**Kick-off: two-pole modular contactor**

Electricians need a two-pole, normally open AC contactor for DIN rail. It switches heaters, lighting and pumps from a 24 V, 50 Hz control signal, and by hand when the controls are down. We plan 200,000 a year.

**Circuit.** 250 V, 50 Hz; 63 A heating (AC-7a), 25 A motors (AC-7b), to IEC 61095. Impulse 4 kV. Conditional fault current 3 kA behind a 63 A breaker.

**Board.** Rail TH35 to IEC 60715. Outline to DIN 43880: two modules, at most 36 mm wide, with a 45 mm high front part that starts 44 mm in front of the rail's face. Overall at most 100 mm high and 75 mm in front of the rail; at most 300 g. Total loss at most 10 W. IP20. Arc gas must not blow toward the operator. A screwdriver alone releases it from the rail, dead.

**Wiring, from above and below.** Load: 25 mm², stripped 14 mm, tightened to 3.5 Nm. Control: 2.5 mm², 10 mm, 0.8 Nm. Screws must not fall out.

**Control.** Closes at 85% voltage. At most 40 VA closing and 5 VA holding.

**By hand.** Three states: off, where the signal can't close it; automatic; and on. Hand-on returns to automatic at the next signal, unless the user has secured it. At most 25 N by finger; the control survives 60 N. The front shows whether the contacts are closed.

**Accessory.** Our existing auxiliary switch fits on the left. From the rail's face and middle, it has:
- two pegs, 2.8 mm square and 2 long, 13.2 in front, 15.2 above and below
- two clips, 2.8 mm square and 9 long, 1.3 behind, 29.2 above and 36.4 below
- a drive pin, 3 deep by 2.2 high, at rest 12 in front at mid-height, which needs 2 mm of forward travel when the contacts close.

---

Depths (x) run forward from the back of the foot; the rail's face is at x = 5.

**What two modules leave room for**

1. **Width.** A body 35.8 wide with 1.2 walls leaves 33.4 inside. Two 25 mm² terminals and a control terminal must share it, so the poles stand 12 apart and off centre, with the control terminals on the left.

2. **Poles behind, magnet in front.** Beside the poles, the coil's 24.4 mm flange and two 11 mm pole chambers would need 46 mm. With the magnet behind, its 34.6 mm depth would put the terminal strips at about x = 41. Strip, 12 mm screw and head would then end near 59, past the shoulder at 49. With the poles behind, the strips lie at 17.5 to 20 and the heads end at 35.3. The magnet fills the nose, where the hand control can reach it, and the arcs stay far from the operator.

**Breaking 63 A**

3. **A bridge with two breaks.** A hinged contact would need a flexible 63 A braid. A straight bridge needs none, and opens two 1.5 mm gaps in series. Bridges and fixed contacts are copper, 2.5 thick. The weakest section, beside the holes, carries 63 / (5.3 × 2.5) = 4.8 A/mm². The tips are silver and tin oxide, which resists welding.

4. **Arcs.** Two steel plates beside each gap split and cool the arc. Gas leaves through vents behind the wire mouths, at top and bottom.

**A magnet for 24 V AC**

5. **AC magnet.** A rectified coil would keep drawing its closing power unless electronics cut it back. An AC coil's current falls as the core closes. With 750 turns on a 9 by 12 leg, peak flux density is 24 / (4.44 × 50 × 750 × 108e-6) = 1.33 T. Holding takes 24 × 0.18 = 4.3 VA. Copper rings on the outer poles prevent chatter, and a 0.1 mm gap at the centre leg prevents sticking.

6. **Stroke.** 2.9 mm: 1.5 to touch and 1.4 to compress the contact springs. Closed, the magnet holds 2 × 6.9 + 2 × 1.3 = 16.4 N of springs.

7. **One carrier.** It joins the moving core to both bridges, rocks the red status flag and holds the auxiliary switch's pin. It is glass-filled PBT, which takes up little moisture and keeps its clearances.

**One lever, three states**

8. **Off opens the coil circuit.** Blocking the carrier would leave the magnet open under voltage: about 33 VA / 24 V = 1.4 A, and 1.4² × 13.5 ohms = 26 W in the coil. Instead, a ramp on the slider presses a rod, which bends a bronze leaf and opens a 1.3 mm gap.

9. **On lifts the carrier 2.5 mm, not 2.9.** The carrier settles behind a 0.15 mm crest, which holds the slider. The next signal pulls it the last 0.4 mm, clear of the crest by 0.25, and a spring returns the slider to automatic. A full lift would leave the coil nothing to release. The ramp slopes 42 degrees until the contacts touch and 20 after, where the force rises.

10. **Securing on.** A yellow rocker in the handle swings its tail into a notch beside the slot. The slider then stays when the coil pulls.

**Clamping the wires**

11. **Cages.** A screw bearing directly on the strands would cut them. Here the screw bears on the strip and draws a steel cage forward, which squeezes the wire against the strip's back. The power cage opens 7 by 7 mm. The M5 heads are 8.5 wide under 6.5 mm driver holes, and the M3 heads 5.5 under 5, so the screws stay captive.

**Holding on and keeping apart**

12. **Foot.** 300 g, 35 mm in front of the rail, pulls the upper hook with about 3 N across the 35 mm rail. A finger's 60 N on the handle, 67 mm in front, pulls far harder: 60 × 67 / 35 = 115 N. I choose a moulded hook and a sprung acetal latch, to be tested at this load; a metal foot would bring metal near live parts. The hook reaches 2.2 mm behind the upper lip, the latch about 1 mm behind the lower one once its two wedges have taken up the play.

13. **Chassis.** Its deck parts the poles from the magnet, and its beds take the screws' torque. Walls on the cover part the power and control terminals. A silicone pad, squeezed 0.9 mm between the fixed core's back and the cover, keeps the works seated.

**Making 200,000 a year**

- Base, cover, chassis: injection moulded in flame-retardant PA6, the chassis glass-filled. They need draft and 1.2 mm walls; base and cover need side slides.
- Carrier, bobbin, rod (PBT), slider, latch, lock (acetal), flag, fascia, arc chutes (PA6), window (PC): injection moulded, the carrier and slider with open ribs.
- Copper contacts, rings, brass strips, leaf, splitter plates: stamped; each blank keeps one thickness.
- Cages: folded from steel strip and tapped through an overlapped roof, for thread length.
- Cores: 0.5 mm laminations, interlocked, with ground poles.
- Contact tips: pressed and sintered discs, then welded on.
- Coil: 0.28 mm wire, 13 layers, wound on the bobbin.
- Springs: coiled. Pad: die cut.
- Bought: terminal screws M5x12 and M3x8 with dog points, two tapping screws, a grooved pin, a spring pin and the coil's lead wire.

**Order of assembly**

1. Weld the tips; pin the moving core to the carrier.
2. Stake the fixed contacts to the chassis. Add carrier, bridges, contact springs, power cages and screws.
3. Add the leaf, control terminals, push rod and return springs.
4. Snap on the wound bobbin with its core, add the flag, and solder the leads.
5. Fit latch, latch spring and stop screw to the base, then arc chutes and works.
6. Fit window and fascia to the cover. Pass the slider, with its lock, through at the on position; add its spring and the pad.
7. Snap on the cover, then test.

**Check against the brief**

- Volume: processes suit 200,000 a year; not costed.
- Width 35.8, front part 45 high from 44 in front of the rail: met.
- Height 89 with the latch, depth 67.5 with the handle: met.
- Mass: about 230 g, met by estimate; to be weighed.
- Rail fit: met on TH35-7.5, whose 1 mm lips enter the 1.2 mm slot; missed on TH35-15, whose lips are 1.5 thick. Hook and latch must move back for it, unless the buyer needs only the shallow rail. Release by screwdriver: the latch pulls down 2.2 mm but clears the lip by only 0.2; to be tested. Its hold with 60 N on the handle: to be tested.
- AC-7a, AC-7b, 4 kV, IP20: to be tested.
- 3 kA: to be tested. The springs can't hold the contacts shut at the peak, so this relies on the breaker, whose let-through must be worked out against what the tips bear without welding.
- Loss: about 8.5 W estimated; to be tested.
- Gas: the arc vents face up and down, but the driver holes and the coil's vents open forward; to be tested.
- Wire sizes: met for rigid wire, as 25 mm² is at most 6.6 mm thick and the cage opens 7. Fine-stranded wire can reach 7.8, so its fit isn't shown; the cage must widen if it doesn't enter.
- Stripped lengths: met; there is 15.4 mm from the upper power mouth to the wire stop, and about 11 mm at the control terminals.
- Torques: to be tested. At 3.5 Nm the screw may clamp with 5.3 kN, and the cage is estimated to set at 5.5.
- Captive screws: met.
- Closing at 85%: to be tested. In proportion, the margin is thinnest as the contacts touch, about 7.9 N against 6.8.
- Holding 4.3 VA, at an estimated 0.18 A, and closing about 33 VA: both to be tested.
- Three states, return and securing: provided. The return spring gives only 0.8 falling to 0.4 N, so the return is to be tested.
- Finger force: 19 N at worst by estimate; 60 N on the handle: both to be tested.
- Status: met. The red flag fills about nine tenths of the window when the coil closes the contacts, and about three quarters of it at hand-on.
- Accessory: fits, with 2.5 mm of travel by hand and 2.9 by coil; met. Its drive force adds to the coil's load, so closing at 85% with it fitted is to be tested.

Still open: hand-on presses the contacts with about 5.5 N a bridge against 6.9 by coil, and slightly less on the far pole. Their heating at 63 A must be tested in this state; if they run too hot, the ramp or the contact springs must change.

Accepted trade-off: only "on" can be secured. "Off" is no safe isolation, and the product must carry a warning that says so.

design.py (build123d, millimetres) builds the pieces and their assembly, and ends with product, the parts list, where each made piece names the folder of its shop programs. Its other words: bodies: what moves as one, the first standing still; joins: how the copies of a body hold; joints: a tree, each at 0 in the pose drawn; after: joints that move first; holds_by: the pair that keeps a setting, or hand, or load; stops: copies that meet at the end of a range; couples: gears, screws, belts and cables; followers: pushed along until they touch; springs: their two ends; order: each copy with the way it comes from, and how far; show: about six seconds of the product at work; stands: false if it is held, hung or bolted down; mounted: what a wall, door or bench holds; flexes: a piece that bends as the hinge; in_place: wound, tied or threaded where it sits; limbs: a latch, tab or flap that bends as part of its piece; yearly: how many are made in a year; spec: the ratings, loads, sizes and flows of such a product; tools: tool points with their payload; harnesses: wires and cables with their ends, holds and runs, cut to length. Part 1 of 2:

FILE: design.py
"""Two-pole 63 A DIN rail contactor with a 24 V coil and an O / auto / I lever, which stands at O.

x runs from the back to the front, y across the width, z up from the middle of the rail.
"""
from math import atan, copysign, cos, degrees, radians, sin, tan

from build123d import *


ADD, CUT, KEEP = Mode.ADD, Mode.SUBTRACT, Mode.INTERSECT
BOTH = (1, -1)
WALL, DRAFT, SHUT_OFF, PLAY, SLIP, PIN_GRIP = 1.2, 0.55, 3, 0.2, 0.1, 0.02

# Housing
HALF, TOP, BOTTOM = 17.9, 41.5, -43  # two modules, DIN 43880
SHOULDER, NOSE, BROW, CROWN = 49, 22.5, 64.7, 66.7  # nose 45 high, DIN 43880
FRONT_R = (NOSE**2 / (CROWN - BROW) + CROWN - BROW) / 2
RAIL_X, RAIL_Z, RAIL_SLOT = 5, 17.7, 1.2  # foot for rail TH35, IEC 60715
HOOK_TIP, HOOK_W, KEEL_X, KEEL_Z = (2.4, 15.3), 6, 2.5, 3.5
INSIDE, FLOOR, ROOF, CEILING = HALF - WALL, 6.5, SHOULDER - WALL, 64.2
SKIRT_X, SLANT_X, SLANT, NOTCH_Y, NOTCH_Z = 6.3, 27.3, 0.28, -10.65, 34
STEP_RISE = 0.35  # the seam's steps lean 3 to 5 degrees, where the cover's tool shuts steel on steel
SEAM_STEPS = [(35.2, NOTCH_Z - 0.1), (35.2, 31), (37.6, 30.8), (37.6, 29.3), (40.2, 29.1)]
SEAM_X, SEAM_GAP, COVER_PARTING = SEAM_STEPS[-1][0], 0.25, 25
BARB_X, BARB_Y, BARB_W, BARB_L, BARB_H = 9, 14.7, 2.6, 3, 0.7
CLIP_X, CLIP_Z, CLIP_DEPTH, SOCKET = 3.7, (29.2, -36.4), 9.5, 3.1
POCKET_X, POCKET_Z, POCKET_DEPTH, DRIVE_SLOT = 18.2, 15.2, 2.2, (15.3, 23.6)
GAUGES = [(13.6, 37.3, 14), (31.7, 31.4, 10)]  # x, z and length of the stripping gauges
VENT_Y, VENT_Z, DIMPLE_X, DIMPLE_D = (13.3, 16.3), 27.8, 43.5, 1.4
FASCIA_T, FASCIA_Y, FASCIA_Z, NICK_Z = 0.9, 16.75, (-12.5, 22.3), -14.4
WINDOW_X, WINDOW_Y, WINDOW_Z, WINDOW, WINDOW_FOOT, SIGHT = 64.8, 15.3, 3.2, 2.8, 4.8, 2

# Rail latch
LATCH_X, LATCH_W, LATCH_END, LATCH_TIP, LATCH_PULL = (1.4, RAIL_X - RAIL_SLOT), 10.4, -47.5, -15.5, 2.2
WING_X, WING_W, EYE_X, EYE_Z, EYE_D, LATCH_SEATS = 2.5, 13, 5.2, -44.6, 3.5, (-32, -21)
STOP_X, STOP_Z, STOP_DEPTH, WEDGE_H, WEDGE_Y = 4.2, -39, 5.1, 0.7, 3.6

# Poles, which lie behind the chassis's deck; apart from the screwdriver holes
MID, PITCH, SCREW_Z, SCREW_HOLE = 2, 12, 31.2, 6.5
POLES = (MID - PITCH / 2, MID + PITCH / 2)
STROKE, GAP, COPPER, TIP_D, TIP_T, TIP_Z = 2.9, 1.5, 2.5, 5, 1, 8
DECK, DECK_EDGE, DECK_END, DECK_WALLS, FIN_Z = 20, INSIDE - 0.35, 26.1, 42.3, 22.5
WAIST_Y, WAIST_Z, WAIST_RIB = 13.9, 19, (3, 0.95)
STRIP_X, STRIP_W, STUD_Z, STUD_D, PEG_D = DECK - COPPER, 8, 22.5, 2.6, 2.2
BRIDGE_X, BRIDGE_W, BRIDGE_L = STRIP_X - 2 * TIP_T - GAP - COPPER, 7.5, 22
CAGE = dict(width=10, wall=1.5, length=9.6, window=10, apron=3.9, thread=5, pitch=0.8, opening=7, travel=6.6, raised=2.3)
APRON_PROUD = 0.4
CHUTE_Z, CHUTE_W, PLATE_T, PLATE_W, PLATE_X = (11.8, 19.8), 10.2, 0.8, 8.3, (14.4, 16.2)
PLATE_L = CHUTE_Z[1] - CHUTE_Z[0] - WALL
FOOT_X, CARRIER_T, LOOP_W, BAR_X, ARM_Y = 4, 4, 10, (21.8, 25.4), 16.2
ARM_W, ARM_NECK, FLAG_ARM = 5.6, 2, 1.7

# Magnet (TRACK: the bobbin's front face, on which the slider runs)
STACK, CORE_Z, CENTRE_LEG, LEG, REMANENCE_GAP = 12, 15.5, 9, 5, 0.1
TRACK, TRACK_EDGE, POLE_X, FLANGE_X, WINDING_X = 55, -15.8, 41, 33.8, (35, 53.5)
FLANGE, TUBE, TUBE_R, ROOT_R, BORE_PLAY, BUILD = (24.4, 20.6), (14.7, 11.8), 1.6, 0.55, 0.7, 4.2
SHADED, RING_T, RING_W, RING_SINK, RING_LUG, PIN_D, PIN_L = 2.4, 1.5, 1.3, 0.3, 0.4, 2, 16
CORE_BACK, PIN_X, RETURN_Y = TRACK + LEG, BAR_X[1] + LEG / 2, (MID - 10.2, MID + 10.2)
PAD, PAD_SQUEEZE, CLAW_Z, CLAW_W, CLAW_GRIP, CLAW_WINDOW = (4, 9, 20), 0.9, 4.2, (3.2, 1.7), 0.5, 1.4

# Status flag: a rocker on the bobbin, whose tail lies in a notch of the carrier
FLAG_X, FLAG_Y, FLAG_Z, FLAG_R, FLAG_TAIL, FLAG_PIN = 57.6, (11.9, 16.1), 6.6, 6.4, 5.7, 2
FLAG_KNOB, FLAG_SWING = (FLAG_X - STROKE / 2, FLAG_Z - FLAG_TAIL), 2 * degrees(atan(STROKE / 2 / FLAG_TAIL))

# Lever
LEVER_Y, LEVER_Z, AUTO, ON, SLOT_W = -8.8, -8, 3.8, 9.9, 6.1
HANDLE_H, HANDLE_X, SOLE_W, SLIDER_Z = 5.3, 72.5, 4.4, (-20.8, -5.9)
SLIDER_FACE, RAMP_Y, RUNNER_Z = CEILING - 0.3, -13.9, (5.9, 16.5)
FOLLOWER_X, FOLLOWER_D, LIFT, CREST = 56.6, 2, 2.5, 0.15
RAMP_STEEP, RAMP_GENTLE = 42, 20  # degrees, before and after the contacts touch
FINGER_Z, FINGER_T, BUMP, SLIDER_SPRING_X, LEVER_SEATS = 9.1, (2.4, 1.1), 1.7, 61.1, (3, 21)
BUMP_SHAPE = [(0, 0.2), (0.8, 0.9), (BUMP, 2.35), (0.9, 3.25), (0, AUTO - 0.2)]  # a ramp from O, a shoulder at auto

# Lock: a rocker with two lobes, sized from its pivot
LOCK_X, LOCK_Y, LOCK_T, LOCK_TURN, LOCK_PIN = 67.4, -10.4, 2.4, 28, (1, 5)
LOCK_TAIL, LOCK_SIDE, LOCK_HEAD, LOCK_R, LOCK_HUB, LOCK_FLANK = 3.4, 1.3, 1.8, 2.55, 1.1, 25
LOCK_CREASE, LOCK_CHAMFER, LOCK_EDGE_R = (0.25, 0.85), 0.55, 0.3
LOCK_SPRING_R, LOCK_SPRING_T, LOCK_NOSE_W, LOCK_NOSE_R, LOCK_CLICK = 3.2, 0.8, 1.3, 0.45, 0.3
LOCK_NOSE = Vector(0, LOCK_SPRING_R).rotate(Axis.Z, -LOCK_TURN / 2)

# Coil circuit (TAG: the strips of A1 and A2); apart from the screwdriver holes
COIL_Y, COIL_Z, COIL_HOLE, TAG_X, TAG_T, TAG_STUDS, TAG_STUD_D = -13.6, 26.7, 5, 33, 1.2, (10.5, 21.4), 2
COIL_CAGE = dict(width=5.6, wall=0.8, length=6.6, window=4.5, apron=3.5, thread=3, pitch=0.5, opening=3, travel=2.8, raised=1.2)
ROD_Z, ROD_D, ROD_LIFT, ROD_BLADE, ROD_GUIDE_X, LEAD_X = -18, 2.4, 1.5, (1.4, 4.8), 41, 47
LEAF_T, LEAF_W, LEAF_R, LEAF_ROOT, LEAF_SCREW_Y, COIL_TIP = 0.4, 3, 0.8, 8, 11.5, (2, 0.6)
LEAF_L, LEAF_END, LEAF_RISE, LEAF_SWING, LEAF_FOOT = 19.4, 4, 5.5, 3.5, (8, 5)
LEAF_X = TAG_X - 2 * COIL_TIP[1] - LEAF_T - LEAF_L * sin(radians(LEAF_RISE + LEAF_SWING))
LEAF_KNEE = (LEAF_L * sin(radians(LEAF_RISE)), -LEAF_L * cos(radians(LEAF_RISE)))
LEAF_PATH = [(0, LEAF_FOOT[0]), (0, 0), LEAF_KNEE, (LEAF_KNEE[0] - LEAF_END * tan(radians(LEAF_SWING)), LEAF_KNEE[1] - LEAF_END)]
ROD_X = LEAF_X + LEAF_T + (LEAF_ROOT - LEVER_Y) * tan(radians(LEAF_RISE))

# Screws (thread, length, head, head height, dog point) and springs (outside, fitted length)
POWER_SCREW, COIL_SCREW = (5, 12, 8.5, 3.3, (3.5, 2.75)), (3, 8, 5.5, 2, (2, 1.5))  # ISO 7048, ends to ISO 4753
LEAF_SCREW, STOP_SCREW, PILOT = (2.2, 6.5, 4.2, 1.8), (2.2, 4.5, 4.2, 1.8), 1.8
CONTACT_SPRING, RETURN_SPRING, SPRING_PEG = (4, BRIDGE_X - FOOT_X - WALL), (4, FLANGE_X - BAR_X[1]), 2.8
SLIDER_SPRING, LATCH_SPRING = (2.8, LEVER_SEATS[1] - LEVER_SEATS[0]), (3, LATCH_SEATS[1] - LATCH_SEATS[0])

# Screwdriver tubes: y, z, bore, and the x at which they end. A screw runs off its thread before its head gets there
TUBES = [(y, SCREW_Z, SCREW_HOLE, DECK + POWER_SCREW[1] + POWER_SCREW[3] + 1.4) for y in POLES]
TUBES += [(COIL_Y, COIL_Z, COIL_HOLE, TAG_X + TAG_T + COIL_SCREW[1] + COIL_SCREW[3] + 1.1)]


def span(middle, size):
    return middle - size / 2, middle + size / 2


def symmetric(points):
    """Half an outline, completed about its first axis."""
    return points + [(a, -b) for a, b in reversed(points)]


def widths(*rows):
    """A symmetric outline in y and z, from rows of (z, width)."""
    return [(y, z) for z, y in symmetric([(z, width / 2) for z, width in rows])]


def rectangle(width, height):
    return widths((-height / 2, width), (height / 2, width))


# Flat blanks (outline, thickness, corner radius)
TONGUE_W, TAG_W = (cage["width"] - 2 * cage["wall"] - play for cage, play in ((CAGE, 0.6), (COIL_CAGE, 0.3)))
TONGUE_Z = span(SCREW_Z, CAGE["length"] + 1)
TAG_Z = (COIL_Z - COIL_CAGE["length"] / 2 - SLIP, COIL_Z + COIL_CAGE["length"] / 2 + APRON_PROUD)
CONTACT_BLANK = widths((TIP_Z - 3.2, STRIP_W), (TONGUE_Z[0] - 1.5, STRIP_W), *[(z, TONGUE_W) for z in TONGUE_Z]), COPPER, 1.3
BRIDGE_BLANK = rectangle(BRIDGE_W, BRIDGE_L), COPPER, 2.5
TAG_BLANK = widths((TAG_STUDS[0] - 2.6, 5.2), (TAG_Z[0] - 1, 5.2), *[(z, TAG_W) for z in TAG_Z]), TAG_T, 0.6
PLATE_BLANK = [(0, 3.6), *widths((0, 4.8), (0, PLATE_W), (PLATE_L, PLATE_W))], PLATE_T, 0.4
RING_EYE = (STACK + 0.3, SHADED + SLIP)
RING_BLANK = rectangle(*(size + 2 * RING_W for size in RING_EYE)), RING_T, 0.8
PAD_BLANK = rectangle(*PAD[1:]), PAD[0], 1


def facing(x, y=0, z=0):
    """The sketch plane at x[0] that looks toward x[1]."""
    return Plane((x[0], y, z), x_dir=(0, 1, 0), z_dir=(x[1] - x[0], 0, 0))


def block(x, y, z, mode=ADD, draft=0):
    """A rib or pocket that narrows from x[0] to x[1]."""
    with BuildSketch(facing(x, sum(y) / 2, sum(z) / 2)) as sketch:
        Rectangle(abs(y[1] - y[0]), abs(z[1] - z[0]))
    return extrude(sketch.sketch, abs(x[1] - x[0]), taper=draft, mode=mode)


def peg(x, y, z, d, mode=ADD, draft=0):
    """A peg or hole that narrows from x[0] to x[1]."""
    with BuildSketch(facing(x, y, z)) as sketch:
        Circle(d / 2)
    return extrude(sketch.sketch, abs(x[1] - x[0]), taper=draft, mode=mode)


def profile(points, y, mode=ADD):
    """An outline in x and z, extruded from y[0] to y[1]."""
    with BuildSketch(Plane.XZ.offset(-y[0])) as sketch:
        Polygon(*points, align=None)
    return extrude(sketch.sketch, y[1] - y[0], dir=(0, 1, 0), mode=mode)


def seam(gap=0):
    """The line on which base and cover meet, from top to bottom."""
    ends = []
    for s, z in ((1, TOP - WALL), (-1, -BOTTOM - WALL)):
        line = [(SKIRT_X - gap, z), (SLANT_X - SLANT * (z - NOTCH_Z), z - 0.2),
                (SLANT_X - SLANT * STEP_RISE, NOTCH_Z + STEP_RISE), *SEAM_STEPS]
        ends.append([(a + gap, s * (b + min(gap, SLIP))) for a, b in line])
    return ends[0] + ends[1][::-1]


def front_skin(depth, height, y, z):
    """A patch that follows the curved front, from a depth under it to a height over it."""
    with BuildPart() as skin:
        with BuildSketch(Plane.XZ), Locations((CROWN - FRONT_R, 0)):
            Circle(FRONT_R + height)
            Circle(FRONT_R - depth, mode=CUT)
        extrude(amount=y, both=True)
        block((SHOULDER, HANDLE_X), span(0, 4 * y), z, KEEP)
    return skin.part


def barrel(width, height):
    """The section of the handle and of its slot: straight sides and arched ends."""
    y, z = width / 2, height / 2 - 0.35
    with BuildSketch() as sketch:
        with BuildLine():
            for s in BOTH:
                ThreePointArc((-y, s * z), (0, s * height / 2), (y, s * z))
                Line((s * y, -z), (s * y, z))
        make_face()
    return sketch.sketch


def cut_lever_slot():
    """The slot, whose ends stop the handle, with the lock's notch at I."""
    with BuildSketch(facing((CEILING - 1, HANDLE_X), LEVER_Y, LEVER_Z + ON / 2)) as sketch:
        add(barrel(SLOT_W, HANDLE_H + ON))
        with Locations((-SLOT_W / 2, ON / 2)):
            Rectangle(3.6, LOCK_T + 2 * PLAY)
    extrude(sketch.sketch, 5, mode=CUT)


def stud(x, y, z, d, staked):
    """A stud through a strip from x[0] to x[1], as moulded or with its end melted down to a head."""
    spread = 1.7 if staked else 1
    peg(x, y, z, d)
    peg((x[1], x[1] + copysign(1.5 * d / spread**2, x[1] - x[0])), y, z, spread * d, draft=0 if staked else DRAFT)


def blank(outline, t, radius, *holes):
    """A flat stamping with rounded corners; holes are (z, diameter)."""
    with BuildPart() as flat:
        with BuildSketch(Plane.YZ) as sketch:
            Polygon(*outline, align=None)
            fillet(sketch.vertices(), radius)
        extrude(amount=t, dir=(1, 0, 0))
        for z, d in holes:
            peg((0, t), 0, z, d, CUT)
    return flat.part


def make_base():
    with BuildPart() as base:
        with BuildSketch(Plane.XZ):
            with BuildLine():
                Polyline((1.8, TOP), (SKIRT_X, TOP), *seam(), (SKIRT_X, BOTTOM), (0, BOTTOM), (0, -RAIL_Z - 0.05),
                         *symmetric([(RAIL_X, -RAIL_Z), (RAIL_X, -KEEL_Z - 0.05), (KEEL_X, -KEEL_Z)]),
                         (RAIL_X - RAIL_SLOT, RAIL_Z), HOOK_TIP)
                ThreePointArc(HOOK_TIP, (0.1, 29), (1.8, TOP))
            make_face()
        extrude(amount=HALF, both=True)

        # Pole chambers, side lanes and the chassis's room
        deep, shallow, through = (SEAM_X, FLOOR), (SEAM_X, DECK), (BOTTOM - 1, TOP + 1)
        block((DECK, SEAM_X), span(MID, 4), (BOTTOM + 1.7, TOP - 1.7), draft=DRAFT)
        for y in POLES:
            block(deep, span(y, PITCH - 1), through, CUT, DRAFT)
            block((FLOOR, FOOT_X), span(y, LOOP_W + 0.3), span(0, CARRIER_T + 0.5), CUT)
        for lane in ((-INSIDE, MID - PITCH - 0.5), (MID + PITCH + 0.5, INSIDE)):
            block(deep, lane, (BOTTOM + 2.4, TOP - 2.4), CUT, DRAFT)
            block((FLOOR, FOOT_X), (lane[0] + 0.35, lane[1] - 0.35), span(0, CARRIER_T + 0.5), CUT)
        block(shallow, (-INSIDE, INSIDE), (-FIN_Z, FIN_Z), CUT, DRAFT)
        for y in ((NOTCH_Y - 0.4, POLES[0]), (POLES[1], INSIDE)):
            block(shallow, y, through, CUT, DRAFT)

        # Guides for carrier and chutes, vented wire stops, and the cages' rests and guides
        for y, s, side in [(y, s, side) for y in POLES for s in BOTH for side in BOTH]:
            wall = y + side * PITCH / 2
            for z, reach in ((CARRIER_T / 2 + 0.8, 4.1), (CHUTE_Z[0] - 0.6, 3.3), (CHUTE_Z[1] + 0.6, 4.1)):
                block((FLOOR, STRIP_X - 0.5), (wall, y + side * reach), span(s * z, 1.1), draft=DRAFT)
            block((FLOOR, STRIP_X), (wall, y + side * 0.9), (s * (DECK_END - WALL), s * DECK_END), draft=DRAFT)
            block((FLOOR, STRIP_X - CAGE["opening"] - CAGE["wall"]), span(y + side * 2, 1), span(s * SCREW_Z, 5))
            block((FLOOR, DECK - 0.5), (wall, y + side * 3.6), span(s * (TONGUE_Z[1] + 0.4), WALL), draft=DRAFT)
        for s, z in ((1, TOP - WALL), (-1, BOTTOM + WALL)):
            for side in BOTH:
                profile([(BARB_X, z - s * 0.2), (BARB_X, z + s * BARB_H), (BARB_X + 0.8, z + s * BARB_H),
                         (BARB_X + BARB_L, z - s * 0.2)], span(side * BARB_Y, BARB_W))

        # Cored feet, and the latch's groove, spring pocket and stop boss
        cored, inner, outer = (0, RAIL_X), 8.2, HALF - 1.5
        block(cored, span(0, 2 * (HALF - HOOK_W)), (KEEL_Z + 1, RAIL_Z + 0.1), CUT, DRAFT)
        block(cored, span(0, 2 * (inner - WALL)), (RAIL_Z + 1.5, TOP - 1.5), CUT, DRAFT)
        for side in BOTH:
            for z, low, high in ((CLIP_Z[0], RAIL_Z, TOP), (CLIP_Z[1], BOTTOM, -RAIL_Z)):
                for pocket in ((low + 1.5, z - 2.8), (z + 2.8, high - 1.5)):
                    block(cored, (side * inner, side * outer), pocket, CUT, DRAFT)
        add(latch_groove(), mode=CUT)
        block((LATCH_X[1], RAIL_X + 0.4), span(0, LATCH_SPRING[0] + 0.3), (LATCH_SEATS[0], LATCH_SEATS[1] + 0.5), CUT)
        peg((FLOOR, STOP_X + STOP_DEPTH + 1), 0, STOP_Z, 5, draft=DRAFT)
        peg((WING_X, STOP_X), 0, STOP_Z, STOP_SCREW[2] + 2 * PLAY, CUT)
        peg((STOP_X, STOP_X + STOP_DEPTH), 0, STOP_Z, PILOT, CUT)

        # Sockets, drive slot and stripping gauges in the sides
        for s in BOTH:
            block((FLOOR, POCKET_X + 2.6), (-INSIDE - 0.5, POCKET_DEPTH + 1 - HALF), span(s * POCKET_Z, 5.4), draft=DRAFT)
        add(side_openings(), mode=CUT)
        for x, z, length in GAUGES:
            block(span(x, 1.8), span(-HALF, 0.5), (z - length, z), CUT)
            block(span(x, 3.5), span(-HALF, 0.5), (z, z + 3.2), CUT)
            for end, way in ((z, -1), (z - length, 1)):
                block(span(x - 2.7, 1.4), span(-HALF, 0.3), span(end, 0.3), CUT)
                block(span(x - 2.7, 0.3), span(-HALF, 0.3), (end, end + way * 0.3 * length), CUT)
    return base.part


def latch_groove():
    """A T-groove, with two channels for the latch's wedges."""
    floor, neck = LATCH_X[1] + 0.35, LATCH_W / 2 + 0.4
    sections = [((-1, floor), (-neck, neck)), ((WING_X - 0.35, floor), span(0, WING_W + 0.8))]
    sections += [((WING_X, floor + WEDGE_H), (side * (WEDGE_Y - 0.4), side * neck)) for side in BOTH]
    with BuildPart() as groove:
        for x, y in sections:
            with BuildSketch(Plane((sum(x) / 2, sum(y) / 2, BOTTOM))):
                Rectangle(x[1] - x[0], abs(y[1] - y[0]))
            extrude(amount=-BOTTOM - RAIL_Z + 0.5, taper=DRAFT)
    return groove.part


def side_openings():
    """What an accessory clips into and is driven through."""
    with BuildPart() as openings:
        for side in BOTH:
            for z in CLIP_Z:
                with BuildSketch(Plane((CLIP_X, side * HALF, z), x_dir=(1, 0, 0), z_dir=(0, -side, 0))):
                    Rectangle(SOCKET, SOCKET)
                extrude(amount=CLIP_DEPTH, taper=DRAFT)
        for s in BOTH:
            for size, depth, taper in ((SOCKET - 0.2, POCKET_DEPTH, 0), (SOCKET + 0.6, 0.6, 45)):
                with BuildSketch(Plane((POCKET_X, -HALF, s * POCKET_Z), x_dir=(1, 0, 0), z_dir=(0, 1, 0))):
                    Rectangle(size, size)
                extrude(amount=depth, taper=taper)
        block(DRIVE_SLOT, (-HALF, -ARM_Y), span(0, SOCKET - 0.1))
    return openings.part


def make_cover():
    with BuildPart() as cover:
        rear, brow = SKIRT_X + SEAM_GAP, NOSE - 0.15
        with BuildSketch(Plane.XZ) as outline:
            with BuildLine():
                Polyline((BROW, brow), (SHOULDER, NOSE), (SHOULDER, TOP), (rear, TOP), (rear, BOTTOM),
                         (SHOULDER, BOTTOM), (SHOULDER, -NOSE), (BROW, -brow))
                ThreePointArc((BROW, -brow), (CROWN, 0), (BROW, brow))
            make_face()
            fillet([v for v in outline.vertices() if v.X > SEAM_X and abs(abs(v.Y) - NOSE) > 0.1], 0.9)
        extrude(amount=HALF + 1, both=True)
        with BuildSketch():
            lean = (HANDLE_X - COVER_PARTING) * tan(radians(DRAFT))
            Polygon(*symmetric([(0, -HALF), (COVER_PARTING, -HALF), (HANDLE_X, lean - HALF)]), align=None)
        extrude(amount=1 - BOTTOM, both=True, mode=KEEP)

        # Notches for the coil wires
        for s in BOTH:
            with BuildSketch(Plane((SLANT_X, NOTCH_Y, s * NOTCH_Z), x_dir=(1, 0.01, 0), z_dir=(0.01, -1, 0))):
                notch = [(-1, 0), (24, -0.24), (24, 11), (1.3 - 10 * SLANT, 11), (1.3, 1), (-1, 1)]
                Polygon(*[(x, s * z) for x, z in notch], align=None)
            extrude(amount=8, dir=(0, -1, 0), mode=CUT)
        fillet([e for e in cover.edges() if abs(e.center().Y) > INSIDE and e.center().X > SHOULDER + 1], 0.4)
        shoulder = [e for e in cover.edges() if e.center().X > ROOF and abs(e.center().Z) > NOTCH_Z - 1]
        fillet([e for e in shoulder if e.center().Y < NOTCH_Y + 1], 0.8)

        # Hollow
        profile(seam(SEAM_GAP), (-HALF - 1, HALF + 1), CUT)
        block((COVER_PARTING, ROOF), (NOTCH_Y + WALL, INSIDE), (BOTTOM + 1.45, TOP - 1.45), CUT, DRAFT)
        block((COVER_PARTING, ROOF), (-INSIDE, 0), span(0, 2 * (NOTCH_Z - WALL)), CUT, DRAFT)
        with BuildPart(mode=CUT):
            block((COVER_PARTING, CEILING), (-INSIDE, INSIDE), span(0, 2 * NOSE - 2), draft=DRAFT)
            profile(symmetric([(SEAM_X, NOSE), (BROW - 2.3, NOSE), (CEILING, 14.5)]), (-HALF, HALF), KEEP)

        # Screwdriver tubes, which keep the screws captive, the coil's vents, and two dimples in the side
        for s in BOTH:
            for y, z, d, end in TUBES:
                peg((ROOF, end), y, s * z, d + 2, draft=DRAFT)
                peg((SHOULDER, end - 0.1), y, s * z, d, CUT, DRAFT)
            block((SHOULDER, ROOF), VENT_Y, (s * (NOSE + 0.1), s * VENT_Z), CUT)
        with BuildSketch(Plane.XZ.offset(HALF)), Locations(*[(DIMPLE_X, s * COIL_Z) for s in BOTH]):
            Circle(DIMPLE_D / 2)
        extrude(amount=-0.3, mode=CUT)

        # Walls that part the poles from the coil terminals, each other and the seam; ribs that back the chassis
        for s, end in ((1, TOP - 0.9), (-1, BOTTOM + 0.9)):
            block((ROOF, DECK + SEAM_GAP), span(NOTCH_Y + 0.85, WALL), (s * (FIN_Z - 0.35), end), draft=DRAFT)
            block((ROOF, DECK + SEAM_GAP), span(MID + PITCH, WALL), (s * (VENT_Z + PLAY), end), draft=DRAFT)
            block((ROOF, SEAM_X + SEAM_GAP), span(MID, 1), (s * FIN_Z, s * 38), draft=DRAFT)
            for y in POLES:
                block((ROOF, DECK_WALLS + SEAM_GAP), span(y, 1), (s * FIN_Z, s * (SCREW_Z - SCREW_HOLE / 2 - 0.5)), draft=DRAFT)

        # Wire mouths, arc vents and snap windows
        for z in (span(TOP, 3), span(BOTTOM, 3)):
            for y, side in zip(POLES, BOTH):
                block((STRIP_X - CAGE["opening"] - PLAY, STRIP_X + 0.5), span(y, STRIP_W), z, CUT)
                block((SKIRT_X, FLOOR + 1.5), span(y, 4), z, CUT)
                block((BARB_X, BARB_X + BARB_L), span(side * BARB_Y, BARB_W + PLAY), z, CUT)

        # Nest that pinches the core pad, and ribs that squeeze it so that it keeps the works seated
        block((CEILING, CORE_BACK + 0.6), span(MID, PAD[1] + 2.3), span(0, PAD[2] + 2.3), draft=DRAFT)
        block((CORE_BACK, CEILING), span(MID, PAD[1] - PLAY), span(0, PAD[2] - PLAY), CUT, DRAFT)
        for s in BOTH:
            block((CEILING, CORE_BACK + PAD[0] - PAD_SQUEEZE), span(MID, PAD[1] + 1), span(s * PAD[2] / 4, 1))

        # Seat for the slider's spring
        block((BROW - 1, SLIDER_SPRING_X - 1.8), span(LEVER_Y, SLIDER_SPRING[0] + 2.6), (LEVER_SEATS[1] - 2.5, NOSE - 1), draft=DRAFT)
        block((TRACK, BROW - 2.1), span(LEVER_Y, SLIDER_SPRING[0] + 0.4), (0, LEVER_SEATS[1] + 0.05), CUT, DRAFT)

        # Front
        add(front_skin(FASCIA_T, 1, FASCIA_Y + SLIP, (FASCIA_Z[0] - PLAY, NOSE + 1)), mode=CUT)
        cut_lever_slot()
        block((CEILING, CROWN), span(WINDOW_Y, SIGHT), span(WINDOW_Z, SIGHT), CUT)
        block((WINDOW_X, CROWN), span(WINDOW_Y, WINDOW + 0.3), span(WINDOW_Z, WINDOW_FOOT + 1.2), CUT)  # clears the gate's mark
        for side in BOTH:
            block((BROW + 0.6, CROWN), span(side * HALF, 2), span(NICK_Z, 0.6), CUT)
    return cover.part


def make_fascia():
    with BuildPart() as fascia:
        add(front_skin(FASCIA_T, 0, FASCIA_Y, FASCIA_Z))
        fillet(fascia.edges().group_by(Axis.Z)[-1].sort_by(Axis.X)[-1], 0.6)
        cut_lever_slot()
        block((CEILING, HANDLE_X), (WINDOW_Y - WINDOW / 2 - 0.1, HALF), span(WINDOW_Z, WINDOW + PLAY), CUT)
    return fascia.part


def make_status_window():
    with BuildPart() as window:
        block((0, CROWN - WINDOW_X), span(0, WINDOW), span(0, WINDOW))
        chamfer(window.edges().group_by(Axis.X)[-1], 0.2)
        block((0, 0.8), span(0, WINDOW), span(0, WINDOW_FOOT))  # the fascia traps this foot
    return window.part


def make_rail_latch():
    back, face = LATCH_X
    with BuildPart() as latch:
        with BuildSketch(Plane.YZ.offset(back)):
            with BuildLine():
                corner = LATCH_END + 1
                Polyline((-LATCH_W / 2, corner), (-LATCH_W / 2, BOTTOM), (LATCH_W / 2, BOTTOM), (LATCH_W / 2, corner))
                ThreePointArc((LATCH_W / 2, corner), (0, LATCH_END), (-LATCH_W / 2, corner))
            make_face()
        extrude(amount=EYE_X - back)
        fillet(latch.edges().filter_by(Axis.X).group_by(Axis.Z)[0], 0.8)
        profile([(back, BOTTOM), (face, BOTTOM), (face, LATCH_TIP), (face - 0.4, LATCH_TIP), (back, -RAIL_Z)], span(0, LATCH_W))
        block((WING_X, face), span(0, WING_W), (BOTTOM + LATCH_PULL, -RAIL_Z - 1))
        peg((back, EYE_X), 0, EYE_Z, EYE_D, CUT)
        # Two wedges take up the play on the rail's lip
        for side in BOTH:
            profile([(face, LATCH_TIP - 0.5), (face + WEDGE_H, -RAIL_Z), (face + WEDGE_H, -RAIL_Z - 1), (face, -RAIL_Z - 1)],
                    (side * WEDGE_Y, side * LATCH_W / 2))
        # The stop screw's head runs in a slot, and the spring goes in compressed and spreads under two lips
        with BuildSketch(facing(LATCH_X, 0, STOP_Z + (LATCH_PULL - 0.3) / 2)):
            SlotOverall(STOP_SCREW[2] + LATCH_PULL + 0.3, STOP_SCREW[2] + 0.4, rotation=90)
        extrude(amount=face - back, mode=CUT)
        for x, width in (((WING_X, face), LATCH_SPRING[0] + 0.3), (LATCH_X, LATCH_SPRING[0] - 1)):
            block(x, span(0, width), (LATCH_SEATS[0] - 0.5, LATCH_SEATS[1]), CUT)
        block(LATCH_X, span(0, LATCH_SPRING[0] + 0.3), (LATCH_SEATS[0] + 3, LATCH_SEATS[1] - 1), CUT)
    return latch.part


def make_chassis(staked=True):
    face, edge, lane = DECK + WALL, DECK_EDGE, MID - PITCH - 0.85
    with BuildPart() as chassis:
        # The deck, with two ribs that stiffen its waist and lap the base's outer pole walls
        block((DECK, face), span(MID, 2 * WAIST_Y), span(0, 2 * DECK_END))
        for side in BOTH:
            y = MID + side * WAIST_Y
            block((DECK, DECK - WAIST_RIB[0]), (y, y - side * WAIST_RIB[1]), (-WAIST_Z, WAIST_Z))
        for s in BOTH:
            # End wall, slotted for the walls beside the poles
            block((DECK, face), (-edge, edge), (s * WAIST_Z, s * DECK_END))
            block((face, DECK_WALLS), (MID - PITCH, edge), (s * (DECK_END - 1.4), s * DECK_END), draft=DRAFT)
            for y in POLES:
                block((face, SEAM_X), span(y, WALL), (s * FIN_Z, s * (DECK_END - 0.5)), draft=DRAFT)
            for y in (MID - PITCH, MID):
                block((DECK_WALLS, DECK - 1), span(y, 2), (s * (FIN_Z - 0.6), s * NOTCH_Z), CUT, DRAFT)

            # Coil terminal: the strip's seats and studs, the cage's rest and guides, and the wire mouth
            mouth, rest = NOTCH_Z - 0.3, TAG_X - COIL_CAGE["opening"]
            block((DECK, face), (-edge, lane), (s * WAIST_Z, s * mouth))
            for z, y in zip(TAG_STUDS, (MID - STACK / 2 - 1, lane)):
                block((DECK, face), (-edge, y), span(s * z, 2.6))
                block((face, TAG_X), (-edge, y), span(s * z, 2.6), draft=DRAFT)
                stud((TAG_X, TAG_X + TAG_T), COIL_Y, s * z, TAG_STUD_D, staked)
            block((face, rest - COIL_CAGE["wall"]), span(COIL_Y, WALL), (s * TAG_STUDS[1], s * (COIL_Z + 1)), draft=DRAFT)
            block((face, SEAM_STEPS[0][0]), (-edge, lane), (s * (mouth - 1.8), s * mouth), draft=DRAFT)
            for y in (-edge, lane - WALL):
                block((face, SEAM_STEPS[0][0]), (y, y + WALL), (s * (TAG_Z[1] + SLIP), s * mouth), draft=DRAFT)
            block((SEAM_X, rest), span(COIL_Y, 3.2), span(s * mouth, 5), CUT, DRAFT)

            for side in BOTH:
                # Corner posts, which guide the moving core and carry the bobbin
                y = MID + side * (STACK / 2 + 0.4)
                block((face, WINDING_X[0]), (y, y + side * 1.3), (s * 5, s * 13), draft=DRAFT)
                block((face, WINDING_X[0]), (y, MID + side * 13.7), (s * 6.8, s * 8.1), draft=DRAFT)
            # Beds and studs of the fixed contacts, which take the screws' torque
            for y in POLES:
                block((DECK, STRIP_X + PLAY), span(y, STRIP_W + 2.3), (s * (CARRIER_T / 2 + 0.6), s * DECK_END))
                block((DECK, STRIP_X), span(y, STRIP_W + PLAY), (s * (TIP_Z - 3.4), s * DECK_END), CUT)
                stud((DECK, STRIP_X), y, s * STUD_Z, STUD_D, staked)
        # The bobbin's seat has a lead-in, and four claws snap over its flange
        block((FLANGE_X, WINDING_X[0]), span(MID, FLANGE[0] + PLAY), span(0, FLANGE[1] + PLAY), CUT, -20)
        for s, side in [(s, side) for s in BOTH for side in BOTH]:
            y, z, catch = MID + side * (FLANGE[0] / 2 + SLIP), s * CLAW_Z, WINDING_X[0] - 0.05
            with BuildSketch(facing((face, ROOF), y + side * 0.6, z)) as root:
                Rectangle(1.6, CLAW_W[0])
            with BuildSketch(facing((catch + 0.5, ROOF), y + side * 0.6, z)) as tip:
                Rectangle(1.3, CLAW_W[1])
            loft([root.sketch, tip.sketch])
            with BuildSketch(Plane((catch, y, z))):
                reach = -side * (SLIP + CLAW_GRIP)
                Polygon((0, side * WALL), (0, reach), (0.5, reach), (2.5, side * 0.4), (2.5, side * WALL), align=None)
            extrude(amount=(CLAW_W[1] - SLIP) / 2, both=True)
            block((STRIP_X, catch), (y - side * CLAW_WINDOW, y + side * 0.18), span(z, CLAW_W[0] + 0.15), CUT, DRAFT)
        # The push rod's guide, through which the leaf passes
        block((face, ROD_GUIDE_X), span(LEVER_Y, 4), span(ROD_Z, 7.4), draft=DRAFT)
        block((face, TAG_X), span(lane, 2), span(0.4 - TAG_STUDS[1], WALL), draft=DRAFT)
        block((ROD_GUIDE_X, face), span(LEVER_Y, 5), span(ROD_Z, LEAF_W + 0.6), CUT, DRAFT)
        block((ROD_GUIDE_X, ROD_X), span(LEVER_Y, ROD_BLADE[0] + 0.4), span(ROD_Z, ROD_BLADE[1] + 0.4), CUT, DRAFT)
        for y in POLES:
            block((DECK, face), span(y, LOOP_W + 2 * PLAY), span(0, CARRIER_T + 2 * PLAY), CUT)
        # The leaf's boss, with a fence against turning
        peg((face, LEAF_X), LEAF_SCREW_Y, ROD_Z, 5, draft=DRAFT)
        peg((LEAF_X, face), LEAF_SCREW_Y, ROD_Z, PILOT, CUT)
        fence = ROD_Z - LEAF_FOOT[1] / 2
        block((face, LEAF_X + 1), span(LEAF_SCREW_Y + 1, 5), (fence - WALL, fence), draft=DRAFT)
        block((face, LEAF_X), span(LEAF_SCREW_Y, 2.6), span(fence, 1.6), draft=DRAFT)
    return chassis.part


def make_carrier():
    z, seat = span(0, CARRIER_T), BRIDGE_X + COPPER
    with BuildPart() as carrier:
        block(BAR_X, (-ARM_Y, ARM_Y), z)
        for y, side, spring in zip(POLES, BOTH, RETURN_Y):
            block((FOOT_X, BAR_X[0]), span(y, LOOP_W), z)
            block((FOOT_X + WALL, seat), span(y, BRIDGE_W + 2 * PLAY), z, CUT)
            for s in BOTH:
                block((seat + 1.5, BAR_X[0]), span(y, BRIDGE_W), (s * WALL / 2, s * CARRIER_T), CUT)
            peg((seat, BRIDGE_X - 1.3), y, 0, PEG_D - 0.3)
            peg((FOOT_X + WALL, FOOT_X + 2), y, 0, SPRING_PEG)
            peg((BAR_X[1], BAR_X[1] + 2), spring, 0, SPRING_PEG)
            block((BAR_X[1], BAR_X[1] + LEG), (MID + side * (STACK / 2 + 0.1), MID + side * PIN_L / 2), z)
        # Left: the accessory's drive socket, and the ribbed arm that the slider lifts, whose neck the bobbin guides
        shoulder = WINDING_X[1] - STROKE - PLAY
        block((DRIVE_SLOT[0] - STROKE - 1, FOLLOWER_X + 2), (-ARM_Y, ARM_NECK - ARM_Y), z)
        block(span(DRIVE_SLOT[0] + 1.7, SOCKET + 2), (-ARM_Y, 4 - ARM_Y), z)
        block((BAR_X[1], shoulder), (-ARM_Y, ARM_W - ARM_Y), z)
        for s in BOTH:
            block((BAR_X[1], shoulder - 2), (WALL - ARM_Y, ARM_W - WALL - ARM_Y), (s * WALL / 2, s * CARRIER_T), CUT)
        with BuildSketch(Plane.XZ.offset(ARM_Y)), Locations((FOLLOWER_X + 0.5, 0)):
            SlotOverall(FOLLOWER_D + 1, FOLLOWER_D)
        extrude(amount=-4.9)
        # Right: the arm that rocks the status flag
        notch = span(FLAG_KNOB[0], FLAG_PIN + 0.3)
        block((BAR_X[1], notch[1] + WALL), (ARM_Y - FLAG_ARM, ARM_Y), z)
        block(notch, (ARM_Y - FLAG_ARM, ARM_Y), (FLAG_KNOB[1] - 1.5, CARRIER_T), CUT)
        roots = [e for e in carrier.edges().filter_by(Axis.Z) if 10.5 < abs(e.center().Y) < 15]
        fillet([e for e in roots if abs(e.center().X - BAR_X[1]) < 0.1 and abs(e.center().Z) < 0.1], 0.3)
        mouth = [e for e in carrier.edges().filter_by(Axis.Z) if abs(e.center().Y - MID) < STACK / 2 + PLAY]
        chamfer([e for e in mouth if e.center().X > PIN_X], 0.6)  # lead-in for the moving core
        add(carrier_holes(), mode=CUT)
    return carrier.part


def carrier_holes():
    with BuildPart() as holes:
        block(span(DRIVE_SLOT[0] + 1.7, SOCKET), (-HALF, 3 - ARM_Y), span(0, 2.3))
        for d, y in ((PIN_D + SLIP, MID - PIN_L / 2), (PIN_D + 0.3, MID + PIN_L / 2 + PLAY)):
            with BuildSketch(Plane.XZ.offset(-HALF)), Locations((PIN_X, 0)):
                Circle(d / 2)
            extrude(amount=HALF - y)
    return holes.part


def make_status_flag():
    width, edge, heel, toe = FLAG_Y[1] - FLAG_Y[0], WINDOW_Z - SIGHT / 2 - 0.35 - FLAG_Z, 1.7, 3.8
    knob = (-STROKE / 2, -FLAG_TAIL)
    with BuildPart() as flag:
        # The vane, which lies below the window until the contacts close; hub and knob
        with BuildSketch(Plane.XZ):
            Circle(FLAG_R)
            with Locations((heel, edge)):
                Rectangle(toe - heel, FLAG_R, align=(Align.MIN, Align.MAX), mode=KEEP)
            Circle(FLAG_PIN / 2 + WALL)
            with Locations(knob):
                Circle(FLAG_PIN / 2)
        extrude(amount=-width)
        # Spoke and tail, out of the window's sight
        with BuildSketch(Plane.XZ):
            Polygon((0, 0), (heel, edge), (toe, edge), (heel, 0), align=None)
            with Locations(Vector(knob) / 2):
                Rectangle(WALL, FLAG_TAIL, rotation=-FLAG_SWING / 2)
        extrude(amount=-width / 2)
        with BuildSketch(Plane.XZ):
            Circle((FLAG_PIN + PLAY) / 2)
        extrude(amount=-width, mode=CUT)
    return flag.part


def make_fixed_contact():
    return blank(*CONTACT_BLANK, (STUD_Z, STUD_D + SLIP))


def make_bridge():
    return blank(*BRIDGE_BLANK, (0, PEG_D))


def make_coil_strip():
    return blank(*TAG_BLANK, *[(z, TAG_STUD_D + SLIP) for z in TAG_STUDS])


def make_contact_tip(d=TIP_D, t=TIP_T):
    with BuildPart() as tip:
        peg((0, t), 0, 0, d)
        chamfer(tip.edges().sort_by(Axis.X)[-1], t / 4)
    return tip.part


def make_coil_tip():
    return make_contact_tip(*COIL_TIP)


def cage_path(width, wall, window, **_):
    """The middle line of a cage's strip, from the roof's inner layer round the floor to the outer layer."""
    side, inner, outer = (width - wall) / 2, window + wall / 2, window + 1.5 * wall + PLAY
    return [(inner, 0.75 * wall - side), (inner, side), (-wall / 2, side), (-wall / 2, -side), (outer, -side), (outer, width / 2)]


def make_cage(width, wall, length, window, apron, thread, **_):
    """A folded frame: the screw through both its ends draws the floor, and the wire on it, against the strip."""
    points, front = cage_path(width, wall, window), (length - wall) / 2 + APRON_PROUD
    with BuildPart() as cage:
        with BuildSketch():
            with BuildLine():
                path = FilletPolyline(*points, radius=wall)
            sweep(Edge.make_line(*[(x, points[0][1]) for x in span(points[0][0], wall)]), path)
        extrude(amount=length / 2, both=True)
        # An apron, bent from the floor, shuts the mouth behind it as the cage rises
        block((-wall, wall / 2), span(0, width), (front - 1.5 * wall, length), CUT)
        with BuildSketch(Plane.XZ):
            with BuildLine():
                path = FilletPolyline((-wall / 2, 0), (-wall / 2, front), (-apron, front), radius=wall)
            sweep(Edge.make_line((-wall, 0), (0, 0)), path)
        extrude(amount=width / 2 - 1.5 * wall, both=True)
        peg((window, window + 3 * wall), 0, 0, thread, CUT)
    return cage.part


def make_power_cage():
    return make_cage(**CAGE)


def make_coil_cage():
    return make_cage(**COIL_CAGE)


def make_arc_chute():
    middle, height = (FLOOR + STRIP_X) / 2, STRIP_X - FLOOR
    with BuildPart() as chute:
        with BuildSketch(Plane((middle, 0, CHUTE_Z[1]), x_dir=(1, 0, 0), z_dir=(0, 0, -1))):
            Rectangle(height, CHUTE_W)
        extrude(amount=CHUTE_Z[1] - CHUTE_Z[0], taper=DRAFT)
        for x, size in [(middle, (height + 1, PLATE_W - 1.3))] + [(x, (PLATE_T + 0.1, PLATE_W + 0.1)) for x in PLATE_X]:
            with BuildSketch(Plane.XY.offset(CHUTE_Z[0])), Locations((x, 0)):
                Rectangle(*size)
            extrude(amount=PLATE_L, taper=DRAFT, mode=CUT)
        for s in BOTH:
            block((FLOOR + 2, STRIP_X - 2), span(s * 2, 1.6), CHUTE_Z, CUT)
    return chute.part


def make_splitter_plate():
    return blank(*PLATE_BLANK)


def e_core(height, centre_gap):
    """An E with its back at x = 0 and its pole faces at x = height."""
    window = CORE_Z - LEG
    profile(symmetric([(0, CORE_Z), (height, CORE_Z), (height, window), (LEG, window), (LEG, CENTRE_LEG / 2),
                       (height - centre_gap, CENTRE_LEG / 2)]), span(0, STACK))


def make_fixed_core(stock=0):
    height = CORE_BACK - POLE_X
    with BuildPart() as core:
        e_core(height + stock, REMANENCE_GAP)
        for s in BOTH:
            # The shading ring's slot, and the groove that it is staked into
            slot, seat = (s * (CORE_Z - SHADED), s * (CORE_Z - SHADED - RING_W - PLAY)), height - RING_T - RING_SINK
            block((seat, height + 1), span(0, STACK), slot, CUT)
            block(span(seat + RING_T / 2, 2 * RING_LUG), span(0, STACK), span(s * CORE_Z, 2 * RING_LUG), CUT)
    return core.part


def make_moving_core(stock=0):
    with BuildPart() as core:
        e_core(POLE_X - STROKE - BAR_X[1] + stock, 0)
        with Locations(Location((LEG / 2, 0, 0), (90, 0, 0))):
            Hole((PIN_D - PIN_GRIP) / 2)
    return core.part


def make_shading_ring(staked=True):
    with BuildPart() as ring:
        add(blank(*RING_BLANK))
        block((0, RING_T), span(0, RING_EYE[0]), span(0, RING_EYE[1]), CUT)
        if staked:
            for z, mode in ((SHADED / 2, ADD), (SHADED / 2 + RING_W, CUT)):
                block(span(RING_T / 2, 2 * RING_LUG), span(0, STACK / 3), span(z, 2 * RING_LUG), mode)
    return ring.part


def make_core_pad():
    return blank(*PAD_BLANK)


def make_bobbin():
    guide, right, end = SOLE_W / 2 + 0.15, LEVER_Y + 3.3, NOSE - 1.5
    with BuildPart() as bobbin:
        # Half of the flanges and the tube, which fall away to the side for draft, and its mirror image
        for back, face, fall in ((FLANGE_X, WINDING_X[0], -0.12), (TRACK, WINDING_X[1], 0.12)):
            with BuildSketch(Plane((0, MID, 0))):
                Polygon((back, 0), (face, 0), (face + fall, FLANGE[0] / 2), (back, FLANGE[0] / 2), align=None)
            extrude(amount=FLANGE[1] / 2, both=True)
        with BuildSketch(facing((FLANGE_X, TRACK), MID)) as tube:
            Polygon(*symmetric([(0, TUBE[1] / 2), (TUBE[0] / 2, TUBE[1] / 2 - 0.07)]), align=None)
            fillet(tube.vertices().group_by(Axis.X)[-1], TUBE_R)
        extrude(amount=TRACK - FLANGE_X, dir=(1, 0, 0))
        fillet([e for e in bobbin.edges(Select.NEW) if e.center().Y > MID + 1], ROOT_R)
        mirror(about=Plane.XZ.offset(-MID))
        for x in ((FLANGE_X, TRACK), (TRACK, FLANGE_X)):
            with BuildSketch(facing(x, MID)):
                RectangleRounded(STACK + BORE_PLAY, CENTRE_LEG + BORE_PLAY, ROOT_R)
            extrude(amount=(TRACK - FLANGE_X) / 2, taper=DRAFT, mode=CUT)
        for y in RETURN_Y:
            peg((FLANGE_X, FLANGE_X - 2), y, 0, SPRING_PEG)

        # The slider's track lies in the flange's plane, clear of the winder's wire; it guides the carrier's arm and the push rod
        block((WINDING_X[1] + 0.12, TRACK), (TRACK_EDGE, right), (-end, end))
        block((WINDING_X[1], TRACK), (-HALF, ARM_NECK - ARM_Y + SLIP), span(0, CARRIER_T + PLAY), CUT)
        block((WINDING_X[1], TRACK), (-HALF, LEVER_Y - guide + 0.1), span(0, FOLLOWER_D + 2 * PLAY), CUT)
        peg((TRACK, WINDING_X[1]), LEVER_Y, ROD_Z, ROD_D + 0.3, CUT)
        # Guides for the sole, two runners on which the slider's plate bears so that it can't cock, detent and spring rest
        block((TRACK, TRACK + 1.5), (LEVER_Y + guide, right), (-end, end))
        block((TRACK, TRACK + 1.5), (RAMP_Y - PLAY - 1, RAMP_Y - PLAY), (-end, -CARRIER_T / 2 - 0.5))
        for side in BOTH:
            with BuildSketch(facing((TRACK, CEILING), LEVER_Y)):
                (start, finish), outer = RUNNER_Z, right - LEVER_Y
                runner = [(outer, start), (outer, finish), (guide, finish), (guide, start + 1), (guide + 0.3, start)]
                Polygon(*[(side * y, z) for y, z in runner][::side], align=None)
            extrude(amount=SLIDER_FACE - WALL - SLIP - TRACK, taper=DRAFT)
        profile([(TRACK + x, FINGER_Z + z) for x, z in BUMP_SHAPE], span(LEVER_Y, 2 * guide + 0.4))
        block((TRACK, SLIDER_SPRING_X - 2.1), span(LEVER_Y, 2.6), (end - 0.9, end), draft=DRAFT)

        # The status flag's pivot
        block((TRACK, FLAG_X + 1.8), (FLAG_Y[0] - 1.6, FLAG_Y[0] - SLIP), span(FLAG_Z, 3.6), draft=DRAFT)
        with BuildSketch(Plane.XZ.offset(0.5 - FLAG_Y[0])), Locations((FLAG_X, FLAG_Z)):
            Circle(FLAG_PIN / 2)
        extrude(amount=FLAG_Y[0] - FLAG_Y[1])
    return bobbin.part


def make_winding():
    with BuildPart() as winding:
        with BuildSketch(Plane.YZ):
            RectangleRounded(TUBE[0] + 2 * BUILD, TUBE[1] + 2 * BUILD, BUILD + TUBE_R)
            RectangleRounded(*TUBE, TUBE_R, mode=CUT)
        extrude(amount=WINDING_X[1] - WINDING_X[0])
        fillet([e for end in winding.faces().filter_by(Axis.X) for e in end.inner_wires()[0].edges()], ROOT_R)
    return winding.part


def lock_pocket():
    """The lock's room in the handle: its rear wall stops the tail, a ledge the head, and a ridge holds the spring's nose."""
    front, ledge, floor = LOCK_R + SLIP, LOCK_HUB + 0.3, LOCK_NOSE.Y + LOCK_NOSE_R
    crest, foot = LOCK_SPRING_R + LOCK_NOSE_R - LOCK_CLICK, LOCK_NOSE.X - SLIP
    seat = [(x, (LOCK_R - x) * tan(radians(LOCK_FLANK))) for x in (front, ledge)]
    ridge = [(foot, floor), (0.1, crest), (-0.1, crest), (-foot, floor)]
    with BuildPart() as pocket:
        with BuildSketch():
            Polygon((-LOCK_TAIL, -LOCK_R), (front, -LOCK_R), *seat, (ledge, floor), *ridge, (-LOCK_TAIL, floor), align=None)
        extrude(amount=(LOCK_T + PLAY) / 2, both=True)
        chamfer(pocket.edges().filter_by(Axis.Y).group_by(Axis.X)[-1], LOCK_CHAMFER - 0.15)
        block((0, -LOCK_TAIL - 0.5), (-LOCK_R, 0.3), span(0, 1.7))  # clears the gate's mark on the tail
    return pocket.part

def make_slider():
    (toe, heel), face, seat = SLIDER_Z, SLIDER_FACE, LEVER_SEATS[0]
    under, rest, clear = face - WALL, FOLLOWER_X - FOLLOWER_D / 2, TRACK + BUMP + SLIP
    with BuildPart() as slider:
        # Handle, with a nick for a screwdriver
        with BuildSketch(facing((face, HANDLE_X), LEVER_Y, LEVER_Z)):
            add(barrel(SLOT_W - 2 * PLAY, HANDLE_H))
        extrude(amount=HANDLE_X - face)
        with BuildSketch(Plane((HANDLE_X, LEVER_Y, LEVER_Z), x_dir=(1, 0, 0), z_dir=(0, -1, 0))):
            with BuildLine():
                Polyline((-3.2, 2.7), (-10, 2.7), (-10, -2.7), (-3.2, -2.7))
                for s in BOTH:
                    ThreePointArc((-3.2, s * 2.7), (-1.4, s * 2.3), (0.2, s * 1.3))
                Line((0.2, 1.3), (0.2, -1.3))
            make_face()
        extrude(amount=SLOT_W, both=True, mode=KEEP)
        with BuildSketch(Plane((HANDLE_X - 10, LEVER_Y, LEVER_Z))):
            RectangleRounded(20, SLOT_W - 2 * PLAY, 1)
        extrude(amount=HANDLE_H, both=True, mode=KEEP)
        block((LOCK_X + LOCK_R, HANDLE_X), (LEVER_Y, 0), span(LEVER_Z, 1.5), CUT)
        # Plate that shuts the slot
        end = RUNNER_Z[0] + 0.6
        profile([(face - 0.35, end), (face, end - 1.5), (face, -14.3), (face - 1.5, toe), (under - 1.5, toe), (under, -14.3),
                 (under, end)], span(LEVER_Y, 8))
        # The lock's pocket and pivot
        pocket = lock_pocket()
        with Locations((LOCK_X, LOCK_Y, LEVER_Z)):
            add(pocket, mode=CUT)
            Cylinder(LOCK_PIN[0] / 2, 2 * HANDLE_H, mode=CUT)

        # Cored body with the push rod's ramp and the spring's seat
        root, lip = clear + FINGER_T[0] + 1, SLIDER_SPRING_X - SLIDER_SPRING[0] / 2
        profile([(TRACK, heel), (TRACK, toe + ROD_LIFT + SLIP), (TRACK + ROD_LIFT + SLIP, toe), (under - 1, toe),
                 (under + 0.5, -14.3), (under + 0.5, seat), (lip, seat), (root, heel)], span(LEVER_Y, SOLE_W))
        for s in BOTH:
            profile([(TRACK + WALL, heel - 2), (TRACK + WALL, ROD_Z), (TRACK + 2.4, toe + WALL), (under - 1.4, toe + WALL),
                     (under - 0.1, -14.3), (under - 0.1, seat - WALL), (lip + WALL, seat - WALL), (root + WALL, heel - 2)],
                    (LEVER_Y + s * 0.7, LEVER_Y + s * SOLE_W / 2), CUT)
        with Locations((SLIDER_SPRING_X, LEVER_Y, seat)):
            Cylinder(1, 7.5, align=(Align.CENTER, Align.CENTER, Align.MIN))
        # Lifting ramp, with a tail that stays in the guide at I
        steep, gentle, crest = tan(radians(RAMP_STEEP)), tan(radians(RAMP_GENTLE)), 0.7 - ON
        knee = crest + (LIFT + CREST - GAP) / gentle
        nose, tail = knee + GAP / steep, toe + ROD_LIFT + SLIP
        profile([(TRACK, nose - 0.4), (rest, nose), (rest + GAP, knee), (rest + LIFT + CREST, crest),
                 (rest + LIFT, crest - CREST / gentle), (rest + LIFT, -ON - 1), (TRACK + WALL, -ON - 1), (TRACK + WALL, tail),
                 (TRACK, tail)], (RAMP_Y, LEVER_Y))
        # Detent finger
        block((TRACK, clear + 1), span(LEVER_Y, SOLE_W + 2 * PLAY), (heel, 0), CUT)
        profile([(clear, heel), (clear, FINGER_Z - 0.85), (TRACK, FINGER_Z - 0.2), (TRACK, FINGER_Z + 0.2), (clear, FINGER_Z + 0.85),
                 (clear + FINGER_T[1], FINGER_Z + 0.85), (clear + FINGER_T[0], heel)], span(LEVER_Y, SOLE_W))
    return slider.part
